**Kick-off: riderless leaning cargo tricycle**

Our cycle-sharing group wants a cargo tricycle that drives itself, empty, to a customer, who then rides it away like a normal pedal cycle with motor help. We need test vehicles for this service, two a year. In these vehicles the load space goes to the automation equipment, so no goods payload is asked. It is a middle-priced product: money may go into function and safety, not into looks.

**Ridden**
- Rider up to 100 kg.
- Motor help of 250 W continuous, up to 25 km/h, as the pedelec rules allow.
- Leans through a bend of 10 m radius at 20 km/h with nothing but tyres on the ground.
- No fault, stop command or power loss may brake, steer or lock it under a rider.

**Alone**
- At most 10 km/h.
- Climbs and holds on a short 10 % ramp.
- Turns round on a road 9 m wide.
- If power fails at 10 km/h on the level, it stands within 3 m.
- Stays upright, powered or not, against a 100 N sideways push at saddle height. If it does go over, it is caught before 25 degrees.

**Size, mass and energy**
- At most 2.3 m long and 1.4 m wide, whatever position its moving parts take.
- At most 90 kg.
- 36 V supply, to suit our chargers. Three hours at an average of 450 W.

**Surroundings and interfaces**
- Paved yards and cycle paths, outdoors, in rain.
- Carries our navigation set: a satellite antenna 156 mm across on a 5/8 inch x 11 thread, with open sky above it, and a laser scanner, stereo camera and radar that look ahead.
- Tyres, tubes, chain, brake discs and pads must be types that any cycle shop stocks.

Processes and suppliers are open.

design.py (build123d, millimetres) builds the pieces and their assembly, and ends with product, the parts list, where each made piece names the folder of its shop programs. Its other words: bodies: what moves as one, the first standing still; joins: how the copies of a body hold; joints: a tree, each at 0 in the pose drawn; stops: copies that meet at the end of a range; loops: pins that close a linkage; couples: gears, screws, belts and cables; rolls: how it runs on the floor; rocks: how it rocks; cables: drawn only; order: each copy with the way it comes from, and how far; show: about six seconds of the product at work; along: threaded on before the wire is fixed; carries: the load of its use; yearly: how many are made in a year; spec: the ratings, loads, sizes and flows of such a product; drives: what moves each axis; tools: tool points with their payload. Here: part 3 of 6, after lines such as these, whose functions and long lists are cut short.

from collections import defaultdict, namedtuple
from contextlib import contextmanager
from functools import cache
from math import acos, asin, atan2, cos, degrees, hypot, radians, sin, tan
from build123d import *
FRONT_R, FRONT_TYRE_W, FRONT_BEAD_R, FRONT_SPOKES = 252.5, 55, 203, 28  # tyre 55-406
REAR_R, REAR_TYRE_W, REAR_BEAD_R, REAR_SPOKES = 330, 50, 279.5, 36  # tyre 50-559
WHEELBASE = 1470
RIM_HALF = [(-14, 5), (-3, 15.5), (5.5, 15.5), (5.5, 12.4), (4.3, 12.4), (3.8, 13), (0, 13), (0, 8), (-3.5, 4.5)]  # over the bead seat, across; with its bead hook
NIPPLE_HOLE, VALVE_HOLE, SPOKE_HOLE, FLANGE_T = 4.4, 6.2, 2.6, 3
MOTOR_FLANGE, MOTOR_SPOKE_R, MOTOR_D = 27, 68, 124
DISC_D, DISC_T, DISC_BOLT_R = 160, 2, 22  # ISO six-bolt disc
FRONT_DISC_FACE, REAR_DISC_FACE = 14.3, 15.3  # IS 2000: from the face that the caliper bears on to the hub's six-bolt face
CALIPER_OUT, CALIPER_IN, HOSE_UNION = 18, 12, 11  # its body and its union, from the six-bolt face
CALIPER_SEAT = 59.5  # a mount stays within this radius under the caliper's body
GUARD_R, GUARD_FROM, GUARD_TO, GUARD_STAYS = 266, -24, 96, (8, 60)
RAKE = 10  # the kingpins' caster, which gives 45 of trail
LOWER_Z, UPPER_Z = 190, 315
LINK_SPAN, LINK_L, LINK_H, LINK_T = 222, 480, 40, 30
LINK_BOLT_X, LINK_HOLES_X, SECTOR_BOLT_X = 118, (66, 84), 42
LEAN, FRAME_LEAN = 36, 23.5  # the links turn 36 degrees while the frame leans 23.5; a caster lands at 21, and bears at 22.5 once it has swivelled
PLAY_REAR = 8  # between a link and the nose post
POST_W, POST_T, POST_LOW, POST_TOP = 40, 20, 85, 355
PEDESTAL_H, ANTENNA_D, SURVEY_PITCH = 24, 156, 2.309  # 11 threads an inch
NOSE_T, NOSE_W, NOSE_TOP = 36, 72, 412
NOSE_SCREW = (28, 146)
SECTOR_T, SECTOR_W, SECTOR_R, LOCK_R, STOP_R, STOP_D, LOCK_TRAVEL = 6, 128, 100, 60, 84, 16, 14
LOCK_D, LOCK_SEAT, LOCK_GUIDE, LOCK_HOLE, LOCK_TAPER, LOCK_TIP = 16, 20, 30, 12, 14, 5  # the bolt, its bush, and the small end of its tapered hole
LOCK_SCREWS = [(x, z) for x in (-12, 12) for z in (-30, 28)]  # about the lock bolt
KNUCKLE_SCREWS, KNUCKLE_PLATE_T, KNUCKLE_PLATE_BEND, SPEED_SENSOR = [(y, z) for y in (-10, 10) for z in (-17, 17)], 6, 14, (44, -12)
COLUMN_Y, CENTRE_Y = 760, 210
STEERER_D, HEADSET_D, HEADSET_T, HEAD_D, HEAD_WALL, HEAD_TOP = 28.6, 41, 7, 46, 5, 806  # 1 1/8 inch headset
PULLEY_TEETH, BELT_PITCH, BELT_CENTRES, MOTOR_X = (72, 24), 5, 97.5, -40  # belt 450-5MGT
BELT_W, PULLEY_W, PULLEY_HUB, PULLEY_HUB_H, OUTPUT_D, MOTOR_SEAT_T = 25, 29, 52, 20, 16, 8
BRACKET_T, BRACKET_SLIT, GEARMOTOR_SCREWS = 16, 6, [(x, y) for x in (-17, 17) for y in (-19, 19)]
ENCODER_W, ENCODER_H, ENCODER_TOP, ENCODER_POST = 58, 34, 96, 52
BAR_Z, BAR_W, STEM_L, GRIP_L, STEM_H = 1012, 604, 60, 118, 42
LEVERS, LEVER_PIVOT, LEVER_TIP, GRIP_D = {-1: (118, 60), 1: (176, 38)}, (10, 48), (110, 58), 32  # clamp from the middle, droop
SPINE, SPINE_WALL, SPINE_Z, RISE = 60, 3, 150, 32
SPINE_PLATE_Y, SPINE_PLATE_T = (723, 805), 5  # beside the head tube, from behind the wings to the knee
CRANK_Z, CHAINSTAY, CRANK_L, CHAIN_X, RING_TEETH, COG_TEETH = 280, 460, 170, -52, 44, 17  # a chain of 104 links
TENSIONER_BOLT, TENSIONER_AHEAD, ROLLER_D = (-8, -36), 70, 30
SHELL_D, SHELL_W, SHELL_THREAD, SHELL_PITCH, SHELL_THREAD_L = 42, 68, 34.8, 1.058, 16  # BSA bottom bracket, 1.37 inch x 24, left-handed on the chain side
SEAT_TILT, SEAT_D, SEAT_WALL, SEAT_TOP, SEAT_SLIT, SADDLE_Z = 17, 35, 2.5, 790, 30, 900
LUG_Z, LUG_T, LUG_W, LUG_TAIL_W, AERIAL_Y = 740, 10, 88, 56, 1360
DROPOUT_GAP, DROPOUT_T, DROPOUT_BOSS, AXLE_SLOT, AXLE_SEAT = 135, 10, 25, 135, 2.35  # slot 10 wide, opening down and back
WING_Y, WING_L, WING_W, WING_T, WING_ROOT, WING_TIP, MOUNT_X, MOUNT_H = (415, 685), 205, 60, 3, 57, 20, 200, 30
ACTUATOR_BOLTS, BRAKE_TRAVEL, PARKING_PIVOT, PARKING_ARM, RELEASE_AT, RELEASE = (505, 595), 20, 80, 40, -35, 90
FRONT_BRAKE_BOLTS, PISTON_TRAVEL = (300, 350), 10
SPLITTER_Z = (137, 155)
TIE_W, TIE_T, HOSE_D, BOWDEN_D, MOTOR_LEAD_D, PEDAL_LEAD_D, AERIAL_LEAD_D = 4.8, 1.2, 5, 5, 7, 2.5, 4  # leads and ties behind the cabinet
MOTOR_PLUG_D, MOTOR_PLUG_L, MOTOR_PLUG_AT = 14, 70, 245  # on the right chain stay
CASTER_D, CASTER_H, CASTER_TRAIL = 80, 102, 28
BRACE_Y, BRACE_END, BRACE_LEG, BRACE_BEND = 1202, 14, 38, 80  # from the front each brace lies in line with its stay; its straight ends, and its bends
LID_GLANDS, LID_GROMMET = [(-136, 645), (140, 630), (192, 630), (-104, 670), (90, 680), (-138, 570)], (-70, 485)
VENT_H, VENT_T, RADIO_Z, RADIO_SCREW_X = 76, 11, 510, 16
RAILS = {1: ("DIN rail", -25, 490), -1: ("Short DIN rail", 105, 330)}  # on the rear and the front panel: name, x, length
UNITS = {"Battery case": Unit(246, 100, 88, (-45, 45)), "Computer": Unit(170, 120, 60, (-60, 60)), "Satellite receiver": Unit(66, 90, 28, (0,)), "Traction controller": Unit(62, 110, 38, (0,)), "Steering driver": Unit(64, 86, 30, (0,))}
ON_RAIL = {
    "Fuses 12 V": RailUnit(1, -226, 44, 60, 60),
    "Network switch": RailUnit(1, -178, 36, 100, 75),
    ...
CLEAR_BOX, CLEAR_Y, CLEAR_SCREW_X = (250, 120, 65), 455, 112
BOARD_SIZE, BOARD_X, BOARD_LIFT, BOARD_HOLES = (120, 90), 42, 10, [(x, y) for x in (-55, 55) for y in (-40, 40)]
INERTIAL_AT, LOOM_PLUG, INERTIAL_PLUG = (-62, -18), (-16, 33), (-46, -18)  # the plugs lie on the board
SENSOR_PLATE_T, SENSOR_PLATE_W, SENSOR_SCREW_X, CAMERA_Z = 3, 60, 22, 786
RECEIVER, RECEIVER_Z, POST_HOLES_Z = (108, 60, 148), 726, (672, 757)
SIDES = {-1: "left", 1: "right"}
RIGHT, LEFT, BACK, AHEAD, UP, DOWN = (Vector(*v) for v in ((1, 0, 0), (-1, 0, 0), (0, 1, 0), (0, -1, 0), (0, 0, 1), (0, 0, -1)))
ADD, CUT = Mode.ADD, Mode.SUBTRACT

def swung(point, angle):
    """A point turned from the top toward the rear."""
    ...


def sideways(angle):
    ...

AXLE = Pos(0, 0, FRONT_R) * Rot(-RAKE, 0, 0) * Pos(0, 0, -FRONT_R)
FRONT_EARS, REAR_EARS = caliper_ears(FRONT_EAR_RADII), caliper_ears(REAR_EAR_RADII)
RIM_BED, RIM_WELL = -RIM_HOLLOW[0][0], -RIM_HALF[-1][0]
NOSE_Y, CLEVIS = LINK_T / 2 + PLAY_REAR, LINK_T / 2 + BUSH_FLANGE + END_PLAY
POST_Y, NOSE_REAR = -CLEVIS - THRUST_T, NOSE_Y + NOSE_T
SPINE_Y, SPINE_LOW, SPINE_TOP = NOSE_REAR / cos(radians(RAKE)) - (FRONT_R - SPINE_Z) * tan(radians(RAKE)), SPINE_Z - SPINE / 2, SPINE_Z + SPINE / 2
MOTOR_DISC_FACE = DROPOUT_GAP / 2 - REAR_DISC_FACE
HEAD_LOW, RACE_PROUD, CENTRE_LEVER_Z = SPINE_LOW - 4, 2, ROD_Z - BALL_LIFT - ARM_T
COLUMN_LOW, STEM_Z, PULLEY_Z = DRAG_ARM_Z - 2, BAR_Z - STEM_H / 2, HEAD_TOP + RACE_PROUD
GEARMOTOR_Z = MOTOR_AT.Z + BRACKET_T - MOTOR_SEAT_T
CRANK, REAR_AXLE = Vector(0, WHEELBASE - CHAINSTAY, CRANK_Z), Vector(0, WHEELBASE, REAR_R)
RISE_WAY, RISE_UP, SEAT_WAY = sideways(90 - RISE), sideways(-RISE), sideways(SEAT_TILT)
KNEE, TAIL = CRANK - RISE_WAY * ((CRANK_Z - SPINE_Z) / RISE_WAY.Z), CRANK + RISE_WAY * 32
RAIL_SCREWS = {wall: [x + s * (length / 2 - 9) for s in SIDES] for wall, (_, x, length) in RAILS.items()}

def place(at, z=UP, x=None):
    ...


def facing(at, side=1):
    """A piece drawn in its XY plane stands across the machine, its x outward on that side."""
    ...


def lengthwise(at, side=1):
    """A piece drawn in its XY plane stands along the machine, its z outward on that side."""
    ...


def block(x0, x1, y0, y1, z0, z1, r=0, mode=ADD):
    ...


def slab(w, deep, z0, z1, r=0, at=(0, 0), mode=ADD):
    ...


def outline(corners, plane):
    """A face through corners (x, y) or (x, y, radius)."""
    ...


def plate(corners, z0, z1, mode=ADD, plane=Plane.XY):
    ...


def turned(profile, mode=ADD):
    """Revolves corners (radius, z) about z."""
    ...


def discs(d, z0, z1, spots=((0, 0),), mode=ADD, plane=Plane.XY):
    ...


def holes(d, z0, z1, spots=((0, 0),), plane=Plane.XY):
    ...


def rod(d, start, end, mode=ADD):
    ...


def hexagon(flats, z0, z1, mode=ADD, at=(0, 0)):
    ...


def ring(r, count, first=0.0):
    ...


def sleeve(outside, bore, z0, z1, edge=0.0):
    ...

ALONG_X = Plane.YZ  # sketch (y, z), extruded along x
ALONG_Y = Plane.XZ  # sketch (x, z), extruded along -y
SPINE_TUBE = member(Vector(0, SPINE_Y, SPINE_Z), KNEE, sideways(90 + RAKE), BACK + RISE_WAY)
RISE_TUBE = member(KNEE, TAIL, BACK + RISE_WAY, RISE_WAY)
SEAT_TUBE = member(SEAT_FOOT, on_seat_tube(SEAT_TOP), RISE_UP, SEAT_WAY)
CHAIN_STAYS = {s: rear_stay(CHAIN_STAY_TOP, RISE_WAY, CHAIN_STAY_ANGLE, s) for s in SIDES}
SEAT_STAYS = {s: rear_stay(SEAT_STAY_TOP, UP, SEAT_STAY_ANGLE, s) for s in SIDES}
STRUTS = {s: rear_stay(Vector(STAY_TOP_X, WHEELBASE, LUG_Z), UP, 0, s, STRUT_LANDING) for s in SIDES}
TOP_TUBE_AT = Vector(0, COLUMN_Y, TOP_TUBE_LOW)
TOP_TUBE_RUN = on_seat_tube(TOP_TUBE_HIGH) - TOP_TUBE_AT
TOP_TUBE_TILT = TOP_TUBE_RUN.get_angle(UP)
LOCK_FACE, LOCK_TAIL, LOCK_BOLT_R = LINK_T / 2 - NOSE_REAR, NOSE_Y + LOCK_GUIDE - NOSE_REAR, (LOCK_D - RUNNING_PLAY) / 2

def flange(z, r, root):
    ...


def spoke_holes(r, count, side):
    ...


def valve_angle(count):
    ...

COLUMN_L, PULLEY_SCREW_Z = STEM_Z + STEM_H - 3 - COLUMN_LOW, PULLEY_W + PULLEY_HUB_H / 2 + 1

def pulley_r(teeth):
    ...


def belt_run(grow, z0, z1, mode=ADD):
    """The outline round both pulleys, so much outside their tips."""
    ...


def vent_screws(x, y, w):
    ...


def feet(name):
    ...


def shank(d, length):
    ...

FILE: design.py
def caliper(ears, face):
    """About the axle, y along the radius; the ears bear on z = 0, and the disc lies on the hub's face at z = face and runs toward x."""
    (a, b), (x, y) = ears
    block(-22, 22, CALIPER_SEAT + 1.5, 98, face - CALIPER_OUT, face + CALIPER_IN, 9)
    plate([(a - 8, b - 8, 6), (a + 8, b - 8, 6), (x + 10, y - 4, 6), (x + 2, y + 9, 6), (20, 84), (-8, 64)], 0, 6)
    block(-40, 40, 0, DISC_D / 2 + 2, face - DISC_T - 0.4, face + 0.4, mode=CUT)
    holes(6, 0, 6, ears)


@cache
def make_caliper(front):
    ears, face = (FRONT_EARS, FRONT_DISC_FACE) if front else (REAR_EARS, REAR_DISC_FACE)
    with BuildPart() as part:
        caliper(ears, face)
        discs(22, face - CALIPER_OUT - 1, face - CALIPER_OUT, [(0, 76)])
        rod(8, (0, 97, face - HOSE_UNION), (0, 104, face - HOSE_UNION))
    return part.part


@cache
def make_mirrored_caliper():
    return mirror(make_caliper(True), Plane.YZ)


PARKING_SIDE = REAR_DISC_FACE - CALIPER_OUT  # the face that its arm turns on
PARKING_CABLE = PARKING_SIDE - 4


@cache
def make_parking_caliper():
    y, z = PARKING_PIVOT + PARKING_ARM, PARKING_SIDE
    with BuildPart() as part:
        caliper(REAR_EARS, REAR_DISC_FACE)
        discs(10, z - 8.2, z, [(0, PARKING_PIVOT)])
        discs(16, z - 10, z - 8.2, [(0, PARKING_PIVOT)])
        plate([(-20, 84), (-10, 96), (-46, y + 6), (-58, y + 6), (-58, y - 6)], z, z + 6)  # arm for the cable stop
        block(-58, -48, y - 6, y + 6, z - 10, z)
        holes(5.2, -60, -40, [(y, PARKING_CABLE)], ALONG_X)
    return part.part


@cache
def make_parking_arm():
    with BuildPart() as part:
        plate([(-11, -11, 9), (11, -11, 9), (6, PARKING_ARM + 6, 4), (-6, PARKING_ARM + 6, 4)], PARKING_SIDE - 8.1, PARKING_SIDE - 0.1)
        holes(10.1, PARKING_SIDE - 9, PARKING_SIDE)
    return part.part


@cache
def make_mudguard():
    """About the axle; it starts on the x axis."""
    half = [(GUARD_R - 11.5, 30), (GUARD_R - 10.5, 31.5), (GUARD_R, 22, 16)]
    inner = [(GUARD_R - 1.8, 21.2, 14.2)]
    with BuildPart() as part:
        section = [half[0], *inner, *[(p[0], -p[1], *p[2:]) for p in inner + half], half[2], half[1]]
        revolve(outline(section, Plane.XZ), Axis.Z, GUARD_TO - GUARD_FROM)
        for angle in GUARD_STAYS:
            way = Vector(*ring(1, 1, angle - GUARD_FROM)[0])
            rod(5.5, way * (GUARD_R - 5), way * (GUARD_R + 1), CUT)
    return part.part


@cache
def make_hub_motor_shell():
    """With its ring gear, spoke flanges, disc boss and freewheel thread."""
    r = MOTOR_D / 2
    outside = [(17.4, -60), (17.4, -46), (24, -46), (30, -36), (r - 6, -33), (r, -30), *flange(-MOTOR_FLANGE, MOTOR_SPOKE_R + 5, r), *flange(MOTOR_FLANGE, MOTOR_SPOKE_R + 5, r), (r, 30), (r - 6, 33), (32, 36), (27, 42), (27, MOTOR_DISC_FACE)]
    inside = [(9, MOTOR_DISC_FACE), (9, 42), (17.5, 42), (17.5, 29), (r - 4, 29), (r - 4, -7), (48, -7), (48, -23), (r - 4, -23), (r - 4, -29), (17.5, -29), (17.5, -42), (9, -42), (9, -60)]
    with BuildPart() as part:
        turned(outside + inside)
        holes(5, MOTOR_DISC_FACE - 11, MOTOR_DISC_FACE, ring(DISC_BOLT_R, 6))
        for s in SIDES:
            holes(SPOKE_HOLE, s * MOTOR_FLANGE - FLANGE_T / 2, s * MOTOR_FLANGE + FLANGE_T / 2, spoke_holes(MOTOR_SPOKE_R, REAR_SPOKES, s))
    return part.part


AXLE_END, AXLE_PITCH, CRANK_PITCH = DROPOUT_GAP / 2 + DROPOUT_T + 23, 1.25, 1


@cache
def make_hub_motor_axle():
    """With the planet carrier and its three planets; flats of 10 take the torque in the dropouts."""
    half = [(0, AXLE_END), (6, AXLE_END), (6, DROPOUT_GAP / 2), (12, DROPOUT_GAP / 2), (12, 61.5), (8.45, 61.5), (8.45, 32), (10.5, 32), (10.5, 27), (6, 27)]
    with BuildPart() as part:
        turned(half + [(r, -z) for r, z in half[::-1]])
        for a, b in ((a, b) for a in SIDES for b in SIDES):
            slab(14, 2, *sorted((b * DROPOUT_GAP / 2, b * AXLE_END)), at=(0, a * 6), mode=CUT)
        discs(80, -27, -23.5)
        discs(37.4, -23.5, -8, ring(28.8, 3))
    return part.part


@cache
def make_hub_motor_stator():
    with BuildPart() as part:
        sleeve(90, 12, 0, 20)
        for k in range(12):
            plate([swung(p, 30 * k) for p in ((-1, 46), (-1, 41), (-6, 41), (-3, 27), (3, 27), (6, 41), (1, 41), (1, 46))], 0, 20, CUT)
    return part.part


@cache
def make_hub_motor_rotor():
    """Magnet bell with the sun pinion."""
    with BuildPart() as part:
        turned([(6.05, -23.4), (9.6, -23.4), (9.6, -6), (52, -6), (52, 22), (45.5, 22), (45.5, -3), (12, -3), (12, -0.1), (6.05, -0.1)])
    return part.part


def pitch_r(teeth):
    return 12.7 / 2 / sin(radians(180 / teeth))  # half-inch chain


def sprocket(teeth, bore):
    r = pitch_r(teeth)
    discs(2 * r + 6, -1.1, 1.1)
    holes(8.4, -1.1, 1.1, ring(r, teeth))
    discs(2 * r - 8.6, -3, 3)
    holes(bore, -3, 3)


@cache
def make_freewheel_body():
    with BuildPart() as part:
        turned([(17.4, -8), (27, -8), (27, -3.1), (24, -3.1), (24, 3.1), (27, 3.1), (27, 6), (17.4, 6)])
    return part.part


@cache
def make_freewheel_cog():
    with BuildPart() as part:
        sprocket(COG_TEETH, 48.1)
    return part.part


@cache
def make_chain():
    """The crank is the origin, and the rear axle lies on x."""
    big, small, span = pitch_r(RING_TEETH), pitch_r(COG_TEETH), (REAR_AXLE - CRANK).length
    lean = asin((big - small) / span)

    def loop(grow):
        with BuildSketch() as sketch:
            Polygon(*[(x + (r + grow) * sin(lean), s * (r + grow) * cos(lean)) for x, r, s in ((0, big, -1), (span, small, -1), (span, small, 1), (0, big, 1))])
            Circle(big + grow)
            with Locations((span, 0)):
                Circle(small + grow)
        return sketch.sketch

    rollers = [(big * sin(lean) + 12.7 * k * cos(lean), s * (big * cos(lean) - 12.7 * k * sin(lean))) for k in range(4, int(span / 12.7) - 2) for s in SIDES]
    with BuildPart() as part:
        for z in (-2.8, 1.4):
            extrude(Pos(0, 0, z) * (loop(4) - loop(-4.25)), amount=1.4, dir=UP)
        discs(7.6, -1.4, 1.4, rollers)
        discs(3.6, -3.6, 3.6, rollers)
    return part.part


def roller_place():
    """Under the chain's slack run: (rearward, upward) from the rear axle."""
    run = REAR_AXLE - CRANK
    slope = atan2(run.Z, run.Y) + asin((pitch_r(RING_TEETH) - pitch_r(COG_TEETH)) / run.length)
    return swung((-TENSIONER_AHEAD, -pitch_r(COG_TEETH) - 4.05 - ROLLER_D / 2), -degrees(slope))


ROLLER_REACH, ROLLER_Z = Vector(roller_place()) - Vector(TENSIONER_BOLT), DROPOUT_GAP / 2 + CHAIN_X


@cache
def make_tensioner_arm():
    """Lies inside the left dropout; it is swung up against the chain, and its screw clamps it there."""
    with BuildPart() as part:
        block(-9, ROLLER_REACH.length + 9, -9, 9, 0, 6, 8.5)
        for d, low, top in ((12, 6, ROLLER_Z - 6.1), (8, 6, ROLLER_Z + 6.1), (12, ROLLER_Z + 6.1, ROLLER_Z + 8)):
            discs(d, low, top, [(ROLLER_REACH.length, 0)])
        holes(6, 0, 6)
    return part.part


@cache
def make_tensioner_roller():
    r = ROLLER_D / 2
    with BuildPart() as part:
        turned([(4.05, -6), (r + 3, -6), (r + 3, -4.2), (r, -4.2), (r, 4.2), (r + 3, 4.2), (r + 3, 6), (4.05, 6)])
    return part.part


SPINDLE_END, CRANK_BOSS = 60, 42


@cache
def make_crank_bearing():
    """Sealed cartridge with one of its two cups."""
    half = [(8.55, SHELL_W / 2 + 2), (19.5, SHELL_W / 2 + 2), (19.5, SHELL_W / 2), (SHELL_THREAD / 2, SHELL_W / 2), (SHELL_THREAD / 2, SHELL_W / 2 - 13), (15, SHELL_W / 2 - 13)]
    with BuildPart() as part:
        turned([(8.55, -SHELL_W / 2 - 2), (15, -SHELL_W / 2 - 2)] + half[::-1])
    return part.part


@cache
def make_crank_cup():
    """Its rim holds the sensor that counts the pedal turns."""
    with BuildPart() as part:
        turned([(15.02, -13), (SHELL_THREAD / 2, -13), (SHELL_THREAD / 2, 0), (23, 0), (23, 6), (11.5, 6), (11.5, 2.2), (15.02, 2.2)])
    return part.part


@cache
def make_spindle():
    with BuildPart() as part:
        discs(17, -CRANK_BOSS, CRANK_BOSS)
        slab(12.6, 12.6, -SPINDLE_END, SPINDLE_END, 2)
        for s in SIDES:
            discs(22, s * (SHELL_W / 2 + 2.1), s * (SHELL_W / 2 + 4))
            holes(8, s * (SPINDLE_END - 20), s * SPINDLE_END)
    return part.part


PEDAL_FACE = 80


def crank_arm():
    """z is the distance from the machine's middle, and the arm lies along x."""
    plate([(0, 56), (0, 71), (CRANK_L - 20, PEDAL_FACE), (CRANK_L + 14, PEDAL_FACE), (CRANK_L + 14, 66), (CRANK_L - 20, 66)], -20, 20, plane=ALONG_Y)
    plate([(0, -15), (CRANK_L + 13, -12, 11), (CRANK_L + 13, 12, 11), (0, 15)], 0, 100, Mode.INTERSECT)
    discs(34, CRANK_BOSS, SPINDLE_END + 12)
    slab(12.62, 12.62, CRANK_BOSS, SPINDLE_END + 1, 2, mode=CUT)
    holes(8.5, SPINDLE_END, SPINDLE_END + 4)
    holes(22, SPINDLE_END + 4, PEDAL_FACE)
    holes(14.29, 60, PEDAL_FACE, [(CRANK_L, 0)])  # 9/16 inch x 20; the plain crank's is left-handed


@cache
def make_plain_crank():
    with BuildPart() as part:
        crank_arm()
    return part.part


@cache
def make_ring_crank():
    with BuildPart() as toothed:
        sprocket(RING_TEETH, 30)
        holes(42, -3, 3, ring(49, 5))
        sleeve(2 * pitch_r(RING_TEETH) + 16, 146, 5, 7)  # chain guard
        discs(9, 3, 5, ring(78, 5, 36))
    with BuildPart() as part:
        crank_arm()
        add(Pos(0, 0, -CHAIN_X) * toothed.part)
    return part.part


@cache
def make_pedal_axle():
    with BuildPart() as part:
        turned([(0, -12), (7.145, -12), (7.145, 0), (9, 0), (9, 10), (5, 10), (5, 98), (7, 98), (7, 101), (0, 101)])
    return part.part


@cache
def make_pedal():
    with BuildPart() as part:
        plate([(-42, 18, 6), (0, 10.1), (42, 18, 6), (42, 97.9, 8), (-42, 97.9, 8)], -9, 9, plane=ALONG_Y)
        discs(22, 10.1, 97.9)
        for s in SIDES:
            plate([(s * 14, 28, 4), (s * 35, 28, 4), (s * 35, 88, 4), (s * 14, 88, 4)], -9, 9, CUT, ALONG_Y)
        holes(10.1, 0, 100)
    return part.part


SADDLE_ROWS = [(-140, 9, -22, -12), (-130, 17, -32, -6), (-90, 21, -38, -4), (-30, 30, -42, -5), (20, 54, -48, -5), (60, 76, -54, -2), (90, 81, -56, 0), (115, 74, -52, -2), (130, 52, -40, -10)]  # y, half width, bottom, top
SADDLE_RAIL, SEAT_POST_L = -62, 260


@cache
def make_saddle():
    with BuildPart() as part:
        sections = []
        for y, w, low, top in SADDLE_ROWS:
            with BuildSketch(Plane.XZ.offset(-y), mode=Mode.PRIVATE) as row:
                with Locations((0, (low + top) / 2)):
                    RectangleRounded(2 * w, top - low, min(w, (top - low) / 2) - 1)
            sections.append(row.sketch.face())
        loft(sections)
        for s in SIDES:
            path = [(s * 8, -105, -25), (s * 22, -50, SADDLE_RAIL), (s * 22, 45, SADDLE_RAIL), (s * 32, 85, -35)]
            for a, b in zip(path, path[1:]):
                way = (Vector(b) - Vector(a)).normalized()
                rod(7 if a[2] == b[2] else 6, Vector(a) - way * 1.5, Vector(b) + way * 1.5)
    return part.part


@cache
def make_seat_post():
    """30.9 post; its origin lies between the saddle's rails."""
    with BuildPart() as part:
        rod(30.9, SEAT_WAY * -12, SEAT_WAY * -SEAT_POST_L)
        rod(26, SEAT_WAY * -30, SEAT_WAY * -SEAT_POST_L, CUT)
        slab(58, 40, -17, 7, 5)
        holes(7, -30, 30, [(s * 22, 0) for s in SIDES], ALONG_Y)
    return part.part


def pinch_lug(x, w, z0, z1, slit):
    """The slit ears of a collar."""
    block(x - 8, x + 8, -w / 2, w / 2, z0, z1, 2)
    block(0, x + 9, -slit / 2, slit / 2, z0, z1, mode=CUT)


@cache
def make_seat_clamp():
    with BuildPart() as part:
        discs(SEAT_D + 7, 0, 14)
        pinch_lug(25, 20, 0, 14, 4)
        holes(SEAT_D, 0, 14)
        rod(5.5, (26, 0, 7), (26, 11, 7), CUT)
        rod(5, (26, 0, 7), (26, -11, 7), CUT)
    return part.part


STEM_PINCH = [(STEERER_D / 2 + 8, z) for z in (-10, 10)]
FACE_SCREWS = [(y, z) for y in (-16, 16) for z in (-21, 21)]


@cache
def make_stem():
    """The bar lies toward -x."""
    with BuildPart() as part:
        discs(38, -STEM_H / 2, STEM_H / 2)
        discs(32, -STEM_L, 0, plane=ALONG_X)
        pinch_lug(22, 22, -STEM_H / 2, STEM_H / 2, 3)
        discs(39, -22, 22, [(-STEM_L, 0)], plane=ALONG_Y)
        discs(11, -STEM_L, -STEM_L + 14, FACE_SCREWS, plane=ALONG_X)
        block(-STEM_L - 25, -STEM_L + 1, -30, 30, -30, 30, mode=CUT)
        holes(31.8, -30, 30, [(-STEM_L, 0)], ALONG_Y)
        holes(STEERER_D, -STEM_H, STEM_H)
        holes(5, -STEM_L, -STEM_L + 14, FACE_SCREWS, ALONG_X)
        holes(5.5, -12, 0, STEM_PINCH, ALONG_Y)
        holes(5, 0, 12, STEM_PINCH, ALONG_Y)
    return part.part


@cache
def make_face_plate():
    with BuildPart() as part:
        discs(39, -22, 22, plane=ALONG_Y)
        discs(11, -8, 0, FACE_SCREWS, plane=ALONG_X)
        block(-1, 25, -30, 30, -30, 30, mode=CUT)
        holes(31.8, -30, 30, plane=ALONG_Y)
        holes(5.5, -8, 0, FACE_SCREWS, ALONG_X)
        holes(9, -30, -8, FACE_SCREWS, ALONG_X)
    return part.part

@cache
def make_stem_riser():
    h = STEM_Z - PULLEY_Z - PULLEY_W - PULLEY_HUB_H
    with BuildPart() as part:
        turned([(STEERER_D / 2 + 0.1, 0), (23, 0), (23, 58, 10), (17, 86, 20), (17, h - 22), (20, h - 18), (20, h), (STEERER_D / 2 + 0.1, h)])
    return part.part


@cache
def make_handlebar():
    half = [(15.9, 45), (11.1, 90), (11.1, BAR_W / 2 - 3), (9.1, BAR_W / 2 - 3), (9.1, 90), (13.9, 45)]
    with BuildPart() as part:
        turned(half + [(r, -z) for r, z in half[::-1]])
    return part.part


@cache
def make_grip():
    r = GRIP_D / 2
    with BuildPart() as part:
        turned([(10.8, 0), (r + 1, 0), (r + 1, 5), (r, 7), (r, GRIP_L - 9), (r + 1, GRIP_L - 7), (r + 1, GRIP_L, 2), (0, GRIP_L), (0, GRIP_L - 3), (10.8, GRIP_L - 3)])  # stretched over the bar
    return part.part


def bar_clip(w, d=30):
    discs(d, -w / 2, w / 2, plane=ALONG_X)


def bar_bore():
    holes(22.2, -60, 60, plane=ALONG_X)


@cache
def make_lever_body():
    """x along the bar to its end, y toward the blade."""
    x, y = LEVER_PIVOT
    with BuildPart() as part:
        bar_clip(14)
        block(-7, 7, 10, 30, -7, 7)
        block(-12, x + 8, 26, y + 8, -9, 9, 5)
        discs(16, -48, -10, [(36, 0)], plane=ALONG_X)
        block(-2, 40, 32, 70, -5.1, 5.1, mode=CUT)
        discs(5, -9, 9, [LEVER_PIVOT])
        bar_bore()
    return part.part


@cache
def make_lever_blade():
    with BuildPart() as part:
        plate([(-1.95, 49), (-1.95, 55), (18, 56, 10), (42, 50, 30), (70, 54, 60), (LEVER_TIP[0], 61), (LEVER_TIP[0], 55), (70, 46, 60), (40, 40, 20), (6, 40, 4)], -5, 5)
        discs(12, -5, 5, [LEVER_TIP])
        holes(5.1, -5, 5, [LEVER_PIVOT])
    return part.part


@cache
def make_bell():
    with BuildPart() as part:
        bar_clip(10, 28)
        turned([(0, 10), (4, 10), (4, 15), (15, 15), (15, 31, 12), (0, 31)])
        bar_bore()
    return part.part


@cache
def make_twist_shifter():
    with BuildPart() as part:
        bar_clip(24, 38)
        bar_bore()
    return part.part


@cache
def make_bar_remote():
    with BuildPart() as part:
        bar_clip(12, 28)
        slab(38, 30, 12, 26, 6)
        slab(22, 24, 26, 38, 6, (-7, 0))
        bar_bore()
    return part.part


@cache
def make_display():
    """Clips over the column's top cap."""
    with BuildPart() as part:
        sleeve(38, 34, 0, 10)
        slab(48, 72, 10, 22, 7, (0, -14))
        slab(38, 52, 21.5, 22, 2, (0, -16), CUT)
    return part.part


@cache
def make_splitter():
    with BuildPart() as part:
        slab(36, 26, 0, 66, 4)
        for z in (14, 33):  # screw plugs
            discs(18, 13, 18, [(0, z)], plane=ALONG_Y)
            plate([(x, z + y) for x, y in ring(3.5, 6)], 14, 18, CUT, ALONG_Y)
        hexagon(7, 66, 72)  # bleed nipple
        discs(5, 72, 80)
        spots = [(z - sum(SPLITTER_Z) / 2, 0) for z in SPLITTER_Z]
        holes(5.5, 0, 72, spots)
        holes(9.5, 20, 72, spots)
    return part.part


@cache
def make_caster_top():
    with BuildPart() as part:
        turned([(0, 20), (5, 20), (5, 0), (19, 0), (21, -3), (21, -9), (8, -9), (8, -17.2), (13, -17.2), (13, -19), (0, -19)])
    return part.part


CASTER_AXLE = (CASTER_TRAIL, CASTER_D / 2 - CASTER_H)


@cache
def make_caster_fork():
    y, z = CASTER_AXLE
    with BuildPart() as part:
        discs(44, -17.1, -9.1)
        for x in (-20, 17):
            plate([(-11, -15), (11, -15), (y + 4, -38, 10), (y + 12, z - 12, 9), (y - 12, z - 12, 9)], x, x + 3, plane=ALONG_X)
        discs(10, -22, 22, [CASTER_AXLE], plane=ALONG_X)
        holes(16.1, -18, -9)
    return part.part


@cache
def make_caster_wheel():
    half = [(5.05, 16.9), (10, 16.9), (11, 6), (CASTER_D / 2 - 9, 6), (CASTER_D / 2 - 8, 14), (CASTER_D / 2, 14, 5)]
    with BuildPart() as part:
        turned(half + [(p[0], -p[1], *p[2:]) for p in half[::-1]])
    return part.part


# Drives

def pulley(teeth):
    r = pulley_r(teeth)
    discs(2 * r, 1, PULLEY_W - 1)
    holes(3.1, 1, PULLEY_W - 1, ring(r - 0.6, teeth, 180 / teeth))
    for z in (0, PULLEY_W - 1):
        discs(2 * r + 6, z, z + 1)


PULLEY_PINCH = (20, 8)


@cache
def make_column_pulley():
    """Its slit hub slides on the column while the top cap draws the headset together, and is then clamped."""
    top, (x, y), z = PULLEY_W + PULLEY_HUB_H, PULLEY_PINCH, PULLEY_SCREW_Z
    with BuildPart() as part:
        pulley(PULLEY_TEETH[0])
        discs(PULLEY_HUB, PULLEY_W, top)
        holes(STEERER_D, 0, top)
        block(0, PULLEY_HUB, -1, 1, PULLEY_W, top, mode=CUT)
        block(0, PULLEY_HUB, -PULLEY_HUB, PULLEY_HUB, PULLEY_W, PULLEY_W + 2, mode=CUT)
        for d, start, end in ((11, y, 30), (6.6, 0, y), (6, -30, 0)):
            rod(d, (x, start, z), (x, end, z), CUT)
        holes(5, -PULLEY_HUB, 0, [(0, z)], ALONG_X)
    return part.part


OUTPUT_KEY_TOP = OUTPUT_D / 2 + 2


@cache
def make_motor_pulley():
    with BuildPart() as part:
        pulley(PULLEY_TEETH[1])
        holes(OUTPUT_D, 0, PULLEY_W)
        block(-2.5, 2.5, -OUTPUT_KEY_TOP - 0.3, 0, 0, PULLEY_W, mode=CUT)  # keyway, DIN 6885
        holes(5, 0, 20, [(0, PULLEY_W / 2)], ALONG_Y)
    return part.part


@cache
def make_set_screw():
    with BuildPart() as part:
        turned(shank(5, 6) + [(0, 0)])
        hexagon(2.5, -2.3, 0, CUT)
    return part.part


@cache
def make_belt():
    with BuildPart() as part:
        for grow, mode in ((2, ADD), (0.01, CUT)):
            belt_run(grow, (PULLEY_W - BELT_W) / 2, (PULLEY_W + BELT_W) / 2, mode)
    return part.part


@cache
def make_gearbox():
    """Housing of clutch and planetary gearbox; z = 0 is its flange."""
    with BuildPart() as part:
        turned([(OUTPUT_D / 2 + 0.05, 3), (12, 3), (12, 0), (32, 0), (32, -48), (26, -52), (26, -112), (5, -112), (5, -108), (21, -108), (21, -48), (27, -44), (27, -14), (OUTPUT_D / 2 + 0.05, -14)])
        holes(5, -12, 0, GEARMOTOR_SCREWS)
    return part.part


@cache
def make_gearbox_output():
    """Shaft with its 5 x 5 key, clutch disc and planet carriers."""
    top = PULLEY_Z - GEARMOTOR_Z + PULLEY_W - 1
    with BuildPart() as part:
        turned([(0, top), (OUTPUT_D / 2, top), (OUTPUT_D / 2, -14.1), (25, -14.1), (25, -24), (8, -24), (8, -54), (20, -54), (20, -107.9), (4.5, -107.9), (4.5, -94), (0, -94)])
        block(-2.5, 2.5, -OUTPUT_KEY_TOP, -5, top - 27, top - 2)
    return part.part


@cache
def make_steering_stator():
    with BuildPart() as part:
        turned([(4.05, -112), (22.5, -112), (22.5, -182), (20, -186), (0, -186), (0, -182), (4.05, -182), (4.05, -174), (11.5, -174), (11.5, -120), (4.05, -120)])
    return part.part


@cache
def make_steering_rotor():
    with BuildPart() as part:
        turned([(0, -95), (4, -95), (4, -120.1), (11, -120.1), (11, -173.9), (4, -173.9), (4, -181), (0, -181)])
    return part.part


@cache
def make_lock_actuator():
    """z points back from the nose post. The motor lies beside the screw, which has a hand knob."""
    with BuildPart() as part:
        block(-20, 20, -37, 35, 0, 4, 4)
        slab(40, 42, 4, 72, 4)
        block(-60, -18, -12, 58, 8, 60, 4)
        discs(26, 72, 84)
        holes(LOCK_D + 1, 0, LOCK_TAIL + LOCK_TRAVEL + 1)
        holes(12.1, 0, 30)
        holes(18.2, 29.5, 45 + LOCK_TRAVEL + 0.05)
        holes(5.5, 0, 4, LOCK_SCREWS)
    return part.part


@cache
def make_lock_rod():
    with BuildPart() as part:
        turned([(r, LOCK_TAIL + z) for r, z in shank(8, 12)] + [(6, LOCK_TAIL), (6, 30), (9, 30), (9, 45), (0, 45)])
    return part.part


@cache
def make_front_brake_actuator():
    """Stands on the spine at z = 0. The lever's hose passes through its cylinder until the piston moves back along y.."""
    half = (FRONT_BRAKE_BOLTS[1] - FRONT_BRAKE_BOLTS[0]) / 2
    with BuildPart() as part:
        block(-20, 20, -half - 25, half + 15, 0, 54, 5)
        discs(8, -26, -20, [(y, 24) for y in (-half, half)], plane=ALONG_X)  # hose unions
        holes(8.1, 0, half + 25, [(0, 24)], ALONG_Y)
        holes(14.2, -PISTON_TRAVEL - 0.05, 15.05, [(0, 24)], ALONG_Y)
        holes(6, 0, 13, [(0, -half), (0, half)])
    return part.part


@cache
def make_brake_piston():
    with BuildPart() as part:
        discs(14, 0, 15, [(0, 24)], plane=ALONG_Y)
        discs(8, 15, 62, [(0, 24)], plane=ALONG_Y)
    return part.part


@cache
def make_brake_actuator():
    """Lies on the spine at z = 0; its rod points along y to the cable stop."""
    half = (ACTUATOR_BOLTS[1] - ACTUATOR_BOLTS[0]) / 2
    with BuildPart() as part:
        slab(40, 2 * half + 20, 0, 46, 5)
        discs(36, half, half + 50, [(0, 28)], plane=ALONG_Y)
        block(17, 20, half, half + 56, 20, 36)
        block(-8, 20, half + 52, half + 56, 20, 36)
        holes(10.1, -half - 10, 0, [(0, 28)], ALONG_Y)
        holes(20.2, -15.05, 5.05 + BRAKE_TRAVEL, [(0, 28)], ALONG_Y)
        holes(5.2, -half - 60, -half - 50, [(0, 28)], ALONG_Y)
        holes(6, 0, 13, [(0, -half), (0, half)])
        holes(10.1, 40, 46, [(0, RELEASE_AT)])
        holes(14.2, 35.95, 40.05, [(0, RELEASE_AT)])
        discs(5, 46, 52, [(-8.55, RELEASE_AT + 14), (14, RELEASE_AT - 8.55)])  # the lever's stops
    return part.part


@cache
def make_release_lever():
    """Turned down, its cam goes over centre and holds the brake off without power.."""
    with BuildPart() as part:
        discs(14, 36, 40)
        discs(10, 40, 46.1)
        block(-6, 6, -6, 70, 46.1, 52, 5.5)
    return part.part


@cache
def make_actuator_rod():
    with BuildPart() as part:
        discs(10, -76, 0, [(0, 28)], plane=ALONG_Y)
        discs(20, -15, 5, [(0, 28)], plane=ALONG_Y)
    return part.part


# Electrics

def cased(name, r=3):
    u = UNITS[name]
    slab(u.w, u.deep, 0, u.h, r)
    for x in u.feet:
        slab(16, u.deep + 26, 0, 2.5, 3, (x, 0))
    holes(4.5, 0, 2.5, feet(name))
    return u


def sockets(spots, y, w=14, h=10):
    """Keyed plugs in the face at y."""
    for x, z in spots:
        block(x - w / 2, x + w / 2, min(y, y + 8 * y / abs(y)), max(y, y + 8 * y / abs(y)), z - h / 2, z + h / 2)


@cache
def make_battery_case():
    with BuildPart() as part:
        u = cased("Battery case", 6)
        slab(u.w - 6, u.deep - 6, 3, u.h - 3, 3, mode=CUT)
        sockets([(0, 60)], -u.deep / 2, 20, 12)
        rod(4, (100, 0, 78), (u.w, 0, 78), CUT)  # vent
    return part.part


@cache
def make_cell_block():
    """Forty 21700 cells, ten in series, in their holder."""
    with BuildPart() as part:
        slab(219, 90, 3, 9, 3, (-8, 0))
        discs(21.2, 9, 76, [(21.8 * k - 106.1, 21.8 * j - 32.7) for k in range(10) for j in range(4)])
    return part.part


@cache
def make_battery_board():
    with BuildPart() as part:
        block(108, 109.6, -36, 36, 3, 66)
        for y in (-27, -19, -11, -3):  # power transistors
            block(109.6, 111, y, y + 6, 12, 18)
        block(109.6, 115, -16, 16, 52, 58)
        block(109.6, 111, 10, 19, 26, 35)
    return part.part


@cache
def make_unit(name, fins):
    with BuildPart() as part:
        u = cased(name)
        if fins:
            with Locations((0, 0, u.h)), GridLocations(9, 1, fins, 1):
                Box(5, u.deep, u.h / 2.5, mode=CUT)
        sockets([(s * u.w / 3.2, u.h / 2) for s in SIDES], u.deep / 2, 12)
        sockets([(s * u.w / 3.2, u.h / 2) for s in SIDES], -u.deep / 2, 12)
    return part.part


@cache
def make_din_rail(wall):
    _, x, length = RAILS[wall]
    with BuildPart() as part:  # TS 35 x 7.5
        half = [(13.5, 0), (13.5, 6.5), (17.5, 6.5), (17.5, 7.5), (12.5, 7.5), (12.5, 1)]
        plate(half + [(-y, z) for y, z in half[::-1]], -length / 2, length / 2, plane=ALONG_X)
        holes(5.5, 0, 1, [(at - x, 0) for at in RAIL_SCREWS[wall]])
    return part.part


@cache
def make_rail_unit(name):
    w, h, deep = ON_RAIL[name][2:]
    with BuildPart() as part:
        plate([(-h / 2, 3), (h / 2, 3), (h / 2, deep - 14), (h / 2 - 12, deep - 14), (h / 2 - 12, deep), (12 - h / 2, deep), (12 - h / 2, deep - 14), (-h / 2, deep - 14)], -w / 2, w / 2, plane=ALONG_X)
        slab(w, 35, 6.5, 7.5, mode=CUT)
        slab(w, 30, 3, 6.5, mode=CUT)
    return part.part


@cache
def make_vent(w, fan):
    """Louvred filter frame; the outlet has its fan behind the panel."""
    with BuildPart() as part:
        slab(w, VENT_H, 0, VENT_T, 4)
        with GridLocations(1, 8, 1, 6):
            Box(w - 28, 4, 2 * VENT_T, mode=CUT)
        holes(4, 0, 10, vent_screws(0, 0, w))
        if fan:
            sleeve(50, 46, -22, 0)
            discs(20, -20, 0)
    return part.part


@cache
def make_main_switch():
    """Its body lies behind the panel, below z = 0."""
    with BuildPart() as part:
        slab(44, 44, -46, 0, 4)
        sleeve(22, 12.1, 0, 12)
    return part.part


@cache
def make_switch_key():
    with BuildPart() as part:
        discs(12, 0, 15)
        slab(6, 20, 15, 36, 2)
    return part.part


@cache
def make_charge_socket():
    with BuildPart() as part:
        turned([(0, -20), (6.5, -20), (6.5, -10), (8, -10), (8, 0), (11, 0), (11, 3), (10, 3), (10, 13, 2), (0, 13)])
    return part.part


@cache
def make_motor_plug():
    """Both halves, coupled: the frame's is tied down, and the wheel's pulls off toward -z.."""
    r, lead, half = MOTOR_PLUG_D / 2, MOTOR_LEAD_D / 2 + 1, MOTOR_PLUG_L / 2
    side = [(0, 0), (lead, 0), (r, 10), (r, half - 0.5), (r - 1, half - 0.5)]
    with BuildPart() as part:
        turned([(x, -z) for x, z in side] + [(x, z - MOTOR_PLUG_L) for x, z in side[::-1]])
    return part.part


@cache
def make_reset_button():
    with BuildPart() as part:
        turned([(0, -24), (6.5, -24), (6.5, -10), (8, -10), (8, 0), (10.5, 0), (10.5, 2), (9, 3), (6, 3), (6, 5, 1), (0, 5)])
    return part.part


@cache
def make_correction_radio():
    with BuildPart() as part:
        block(-28, 28, -17, 55, 8, 30, 4)
        block(-24, 24, -12, 12, 0, 8, 3)
        discs(8, 30, 40, [(-11, 42), (11, 42)])
        holes(4, 0, 10, [(s * RADIO_SCREW_X, 0) for s in SIDES])
    return part.part


@cache
def make_antenna():
    r = ANTENNA_D / 2
    with BuildPart() as part:
        turned([(7.94, 0), (36, 0, 8), (r - 19, 35, 5), (r, 37, 1.5), (r, 48, 3), (32, 74, 80), (0, 74), (0, 18), (7.94, 18)])
    return part.part


@cache
def make_headlamp():
    """Its tab lies on the link at z = 0; y is up, and its head is tipped level."""
    head = Plane(origin=(0, 21, 0), x_dir=RIGHT, z_dir=sideways(-RAKE))
    with BuildPart() as part:
        block(-9, 9, -9, 25, 0, 3, 6)
        plate([(-17, 3, 11), (17, 3, 11), (17, 62, 11), (-17, 62, 11)], -22, 8, plane=head)
        discs(27, 8, 10, [(0, 44)], plane=head)
        plate([(-13, 7, 2), (13, 7, 2), (13, 25, 2), (-13, 25, 2)], 8, 10, plane=head)
        holes(8.5, 0, 3)
    return part.part


SPEED_SENSOR_TIP = KNUCKLE_PLATE_T + FRONT_DISC_FACE - DISC_T - 1.5


@cache
def make_speed_sensor():
    with BuildPart() as part:
        discs(8, -16, SPEED_SENSOR_TIP)
        hexagon(13, -4, 0)
    return part.part


CLEAR_BOSSES = [(a * (CLEAR_BOX[0] / 2 - 7), b * (CLEAR_BOX[1] / 2 - 7)) for a in SIDES for b in SIDES]
INERTIAL_SCREWS = [(INERTIAL_AT[0] + x, INERTIAL_AT[1]) for x in (-36, 36)]


@cache
def make_clear_box():
    w, deep, h = CLEAR_BOX
    studs = [(BOARD_X + x, y) for x, y in BOARD_HOLES]
    with BuildPart() as part:
        slab(w, deep, 0, h - 3, 7)
        slab(w - 5, deep - 5, 2.5, h, 4.5, mode=CUT)
        discs(11, 2.5, h - 3, CLEAR_BOSSES)
        discs(7, 2.5, BOARD_LIFT, studs + INERTIAL_SCREWS)
        holes(4, h - 16, h, CLEAR_BOSSES)
        holes(3, 2.5, BOARD_LIFT, studs + INERTIAL_SCREWS)
        holes(5.5, 0, 2.5, [(s * CLEAR_SCREW_X, 0) for s in SIDES])
        holes(24, 0, 2.5, [(LID_GROMMET[0], LID_GROMMET[1] - CLEAR_Y)])
    return part.part


@cache
def make_clear_cover():
    with BuildPart() as part:
        slab(*CLEAR_BOX[:2], 0, 3, 7)
        holes(4.5, 0, 3, CLEAR_BOSSES)
    return part.part


@cache
def make_inertial_unit():
    with BuildPart() as part:
        slab(82, 44, 0, 2.5, 4)
        slab(60, 44, 2.5, 24, 4)
        holes(3.4, 0, 2.5, [(x - INERTIAL_AT[0], 0) for x, _ in INERTIAL_SCREWS])
    return part.part


@cache
def make_laser_scanner():
    with BuildPart() as part:
        turned([(0, 0), (52, 0), (52, 20, 2), (0, 20)])
        holes(5, 0, 10, [(s * SENSOR_SCREW_X, 0) for s in SIDES])
    return part.part


@cache
def make_scanner_cap():
    with BuildPart() as part:
        turned([(0, 20), (40, 20), (38, 23), (37, 42, 5), (0, 42)])
    return part.part


@cache
def make_camera():
    with BuildPart() as part:
        slab(84, 20, 0, 24, 9.5)
        slab(78, 14, 23.5, 24, 6.5, mode=CUT)
        holes(7, 22.5, 24, [(x, 0) for x in (-27, -8, 14, 28)])
        holes(3, 0, 6, [(s * 22.5, 0) for s in SIDES])
    return part.part


@cache
def make_radar():
    with BuildPart() as part:
        block(-31, 31, -20, 75, 0, 34, 4)
        block(-27, 27, -16, 71, 34, 36, 3)
        holes(5, 35, 36, [(-11, 32)])  # breather
        rod(10, (0, -20, 17), (0, -32, 17))  # socket cap
        holes(5, 0, 10, [(s * SENSOR_SCREW_X, 0) for s in SIDES])
    return part.part


@cache
def make_stop_receiver():
    """Its face lies on the rack post at z = 0; y is up."""
    w, deep, h = RECEIVER
    with BuildPart() as part:
        slab(w, h, 0, deep, 7)
        discs(14, 0, deep, [(a * (w / 2 - 4), b * (h / 2 - 4)) for a in SIDES for b in SIDES])
        holes(7, 0, 6, [(a * (w / 2 - 4), b * (h / 2 - 4)) for a in SIDES for b in SIDES])
        rod(10, (w / 2, 42, 30), (w / 2 + 22, 42, 30))  # aerial socket
        rod(28, (24, -h / 2, 30), (24, -h / 2 - 18, 30))  # plug
        holes(5, 0, 12, [(0, z - RECEIVER_Z) for z in POST_HOLES_Z])
    return part.part


@cache
def make_modem():
    with BuildPart() as part:
        slab(40, 40, 0, 12, 4)
        block(-38, 21, -26, 40, 12, 31, 6)
        holes(5, 0, 12, [(-14, 0), (14, 0)])
    return part.part


@cache
def make_round_case(d, deep):
    with BuildPart() as part:
        turned([(2.5, 0), (d / 2, 0, 3), (d / 2, deep, 3), (0, deep), (0, 12), (2.5, 12)])
    return part.part


@cache
def make_mushroom():
    with BuildPart() as part:
        turned([(0, 0), (11, 0), (11, 12), (20, 12), (20, 22, 8), (0, 22)])
    return part.part


@cache
def make_aerial_mast():
    with BuildPart() as part:
        turned(shank(10, LUG_T) + [(13, 0), (13, 12), (6, 30), (6, 312), (0, 312)])
    return part.part


@cache
def make_aerial_coil():
    with BuildPart() as part:
        turned([(0, 312), (8.5, 312), (8.5, 334), (4, 340), (4, 348), (0, 348)])
    return part.part


@cache
def make_aerial_whip():
    with BuildPart() as part:
        turned([(0, 348), (2, 348), (2, 512), (3, 513), (3, 520), (0, 520)])
    return part.part


# Fitting, in the order of the work. Screws and studs in tapped holes get thread locker, and those through the lid sealant

places, bodies, joins, joints, loops, couples, stops = defaultdict(list), defaultdict(list, frame=[]), [], [], [], [], []
benches, datum = [[]], Location()  # places and ways are given from the datum


def copy(name, at, body="frame"):
    places[name].append(datum * at)
    bodies[body].append(f"{name}-{len(places[name])}")
    return bodies[body][-1]


def put(copies, way=None, travel=0, path=(), **words):
    moves = {"from": list(axis(datum, way)), "travel": travel} if way else {"path": [list(axis(datum, move)) for move in path]} if path else {}
    benches[-1].append({"put": copies, **moves, **words})


def fit(name, at, way=None, travel=0, body="frame", **words):
    put([made := copy(name, at, body)], way, travel, **words)
    return made


def fit_unit(parts, way=None, travel=0, **words):
    """The parts (name, place, body) of one bought unit."""
    put(made := [copy(*part) for part in parts], way, travel, **words)
    return made


@contextmanager
def aside(name, way=None, travel=0, **words):
    benches.append([])
    yield
    steps = benches.pop()
    benches[-1].append({"group": name, "steps": steps})
    put(["@" + name], way, travel, **words)


def join(how, first, *others):
    joins.extend([first, other, how] for other in others)


def point(at, x=0.0, y=0.0, z=0.0):
    return (at * Pos(x, y, z)).position


def axis(at, way=UP):
    return point(at, *way) - at.position


def screw(kind, d, length, at, out, body="frame"):
    """Its head bears at a point, and comes from out."""
    return fit(f"{kind} screw M{d}x{length}", place(at, out), out, length + 2, body)


def nut(d, at, out, body="frame", travel=12):
    return fit(f"Lock nut M{d}", place(at, out), out, travel, body)


def joint(kind, name, on, at, way, **words):
    joints.append({"name": name, "type": kind, "on": on, "moves": words.pop("moves", name), "at": list(point(datum, *at)), "axis": list(axis(datum, way)), **words})


def hinge(name, on, at, way, **words):
    joint("hinge", name, on, at, way, **words)


def set_screw(tip, out, body):
    return fit("Set screw", place(tip + out * 6, out), out, 14, body)


def bearing(name, at, outer, inner, way, travel=12):
    return fit_unit([(name + " outer ring", at, outer), (name + " inner ring", at, inner)], way, travel)[0]


# 1. The frame is welded in a jig
spine = fit("Spine", SPINE_TUBE.place)
join("weld", spine, centre_shell := fit("Centre shell", Pos(0, CENTRE_Y, HEAD_LOW), UP, 80), head := fit("Head tube", Pos(0, COLUMN_Y, HEAD_LOW), UP, 80))
join("weld", spine, *[fit("Bolt sleeve", place((-SPINE / 2, y, SPINE_Z), RIGHT), LEFT, 70) for y in ACTUATOR_BOLTS], *[fit("Bolt sleeve", Pos(0, y, SPINE_LOW), UP, 70) for y in FRONT_BRAKE_BOLTS])
join("weld", spine, nose := fit("Nose post", AXLE * facing((0, NOSE_REAR, 0)), AHEAD, 40), fit("Encoder post", Pos(0, CENTRE_Y + ENCODER_POST, ENCODER_TOP), DOWN, 30))
join("weld", spine, *[fit("Wing", place((s * SPINE / 2, y, SPINE_TOP), DOWN, RIGHT * s), RIGHT * s, 40) for y in WING_Y for s in SIDES])
join("weld", rise := fit("Rise tube", RISE_TUBE.place, RISE_WAY, 40), spine, fit("Crank shell", place(CRANK, RIGHT), RIGHT, 80), tail := fit("Tail cap", place(TAIL, RISE_WAY, RIGHT), RISE_WAY, 20))
for s in SIDES:
    join("weld", fit("Spine plate", lengthwise((s * SPINE / 2, sum(SPINE_PLATE_Y) / 2, SPINE_Z), s), RIGHT * s, 40), spine, rise)
top_tube = fit("Top tube", place(TOP_TUBE_AT, sideways(TOP_TUBE_TILT - 90), TOP_TUBE_RUN), sideways(TOP_TUBE_TILT), 50)
seat_tube = fit("Seat tube", SEAT_TUBE.place, sideways(40), 60)
join("weld", top_tube, head, seat_tube)
join("weld", seat_tube, rise, seat_lug := fit("Seat lug", Pos(0, 0, LUG_Z), SEAT_WAY, 90))
join("weld", seat_lug, carrier_bar := fit("Carrier", Pos(0, WHEELBASE, LUG_Z), BACK, 20), fit("Carrier", Pos(0, BRACE_Y, LUG_Z + LUG_T), UP, 20))
for s, side in SIDES.items():
    join("weld", tail, chain_stay := fit(f"{side.title()} chain stay", CHAIN_STAYS[s].place, BACK, 40))
    join("weld", seat_lug, seat_stay := fit(f"{side.title()} seat stay", SEAT_STAYS[s].place, RIGHT * s, 80))
    join("weld", end := fit(f"{side.title()} dropout", lengthwise(REAR_AXLE + RIGHT * (s * DROPOUT_GAP / 2)), BACK, 60), chain_stay, seat_stay)
    join("weld", strut := fit("Carrier strut", STRUTS[s].place, RIGHT * s, 80), end, carrier_bar)

# 2. Links and lock on the nose
datum = AXLE
buffer_at = facing((0, NOSE_Y, UPPER_Z + STOP_R))
fit("Stop sleeve", buffer_at, AHEAD, 15)
buffer = fit("Stop buffer", buffer_at, AHEAD, 15)
screw("Button", 8, 20, point(buffer_at, z=PLAY_REAR), AHEAD)
screw("Button", 8, 12, (NOSE_SCREW[0], NOSE_Y, NOSE_SCREW[1]), AHEAD)
join("press", nose, fit("Lock bush", facing((0, NOSE_Y + LOCK_GUIDE, UPPER_Z + LOCK_R)), AHEAD, 35))
for level, z in (("lower link", LOWER_Z), ("upper link", UPPER_Z)):
    rear = facing((0, LINK_T / 2, z))
    join("press", nose, fit("Lean journal", facing((0, NOSE_Y, z)), AHEAD, 20))
    with aside(level, AHEAD, 60):
        beam = fit(level.capitalize(), rear, body=level)
        join("press", beam, *[fit("Lean bush", place((x, s * LINK_T / 2, z), BACK * s), BACK * s, 20, level) for x in (-LINK_SPAN, 0, LINK_SPAN) for s in SIDES])
        for s, side in SIDES.items():
            fit("Upright journal", facing((s * LINK_SPAN, CLEVIS, z)), AHEAD, 40, f"{side} upright")
            lamp = z == UPPER_Z and s < 0
            if lamp:
                fit("Headlamp", lamp_at := facing((s * LINK_BOLT_X, -LINK_T / 2, z)), AHEAD, 50, level)
            screw("Button", 8, 12, (s * LINK_BOLT_X, -LINK_T / 2 - 3 * lamp, z), AHEAD, level)
        if z == UPPER_Z:
            sector = fit("Lock sector", rear * Pos(0, 0, -SECTOR_T), BACK, 20, level)
            for s in SIDES:
                screw("Cap", 8, 20, (s * SECTOR_BOLT_X, LINK_T / 2 + SECTOR_T, z), BACK, level)
    fit("Thrust washer", facing((0, -CLEVIS, z)), AHEAD, 20)
fit("Front post", facing((0, POST_Y, 0)), AHEAD, 40)
for z in (LOWER_Z, UPPER_Z):
    fit("Centre pin", place((0, POST_Y - POST_T, z), AHEAD), AHEAD, 90)
lock_at = place((0, NOSE_REAR, UPPER_Z + LOCK_R), BACK, LEFT)
with aside("lock", BACK, 60):
    lock_actuator, lock_rod = fit_unit([("Lock actuator", lock_at, "frame"), ("Lock rod", lock_at, "lock bolt")])
    bolt = fit("Lock bolt", lock_at, AHEAD, 20, "lock bolt")
for x, y in LOCK_SCREWS:  # tightened with the bolt home in its taper
    screw("Cap", 5, 12, point(lock_at, x, y, 4), BACK)
joint("slide", "lock", "frame", lock_at.position, BACK, moves="lock bolt", range=[0, LOCK_TRAVEL])
hinge("lean", "frame", (0, 0, UPPER_Z), BACK, moves="upper link", range=[-LEAN, LEAN], after={"lock": LOCK_TRAVEL}, holds_by=[bolt, sector])  # the bolt holds it upright; with the bolt drawn, the rider balances it
hinge("lower link", "frame", (0, 0, LOWER_Z), BACK)
stops += [{"joint": "lock", "at": 0, "between": [bolt, sector]}] + [{"joint": "lean", "at": s * LEAN, "between": [sector, buffer]} for s in SIDES]
splitter_at = place((-NOSE_W / 2, NOSE_Y + NOSE_T / 2, sum(SPLITTER_Z) / 2), LEFT, UP)
fit("Brake splitter", splitter_at, LEFT, 20)
for z in SPLITTER_Z:
    fit("Cap screw M5x30", place((-NOSE_W / 2 - 20, NOSE_Y + NOSE_T / 2, z), LEFT), LEFT, 80)


def lace(kind, at, bead, count, body, disc_side=None):
    """Hub and rim lie in the jig; the spokes are threaded through both. A dished wheel has others on the side of its disc."""
    step = 360 / count
    for spokes, half in ((kind, at), (disc_side or kind, at * Rot(0, 0, step) * Rot(180, 0, 0))):
        for first, which in ((0, "outer"), (2, "inner")):
            put([copy(f"{spokes} {which} spoke", half * Rot(0, 0, k * step), body) for k in range(first, count, 4)], in_place="threaded")
    valve = axis(at, (*ring(1, 1, valve_angle(count))[0], 0))
    fit("Valve", place(at.position + valve * (bead - RIM_WELL), -valve), valve, 45, body)
    fit("Valve nut", place(at.position + valve * (bead + RIM_HALF[0][0] - 0.07), -valve), body=body, path=[valve * -35, axis(at) * 40])
    return fit(f"{kind} tyre", at, body=body, in_place="opened")  # its beads are levered over the rim


def disc(at, body):
    """On the six-bolt face at z = 0, which looks toward +z."""
    fit("Brake disc", at, axis(at), 50, body)
    for x, y in ring(DISC_BOLT_R, 6):
        screw("Button", 5, 10, point(at, x, y, DISC_T), axis(at), body)


# 3. Uprights, knuckles and front wheels
FRONT_LACE, REAR_LACE = 2 * 720 / FRONT_SPOKES, 720 / REAR_SPOKES  # two-cross and one-cross
wheels = []
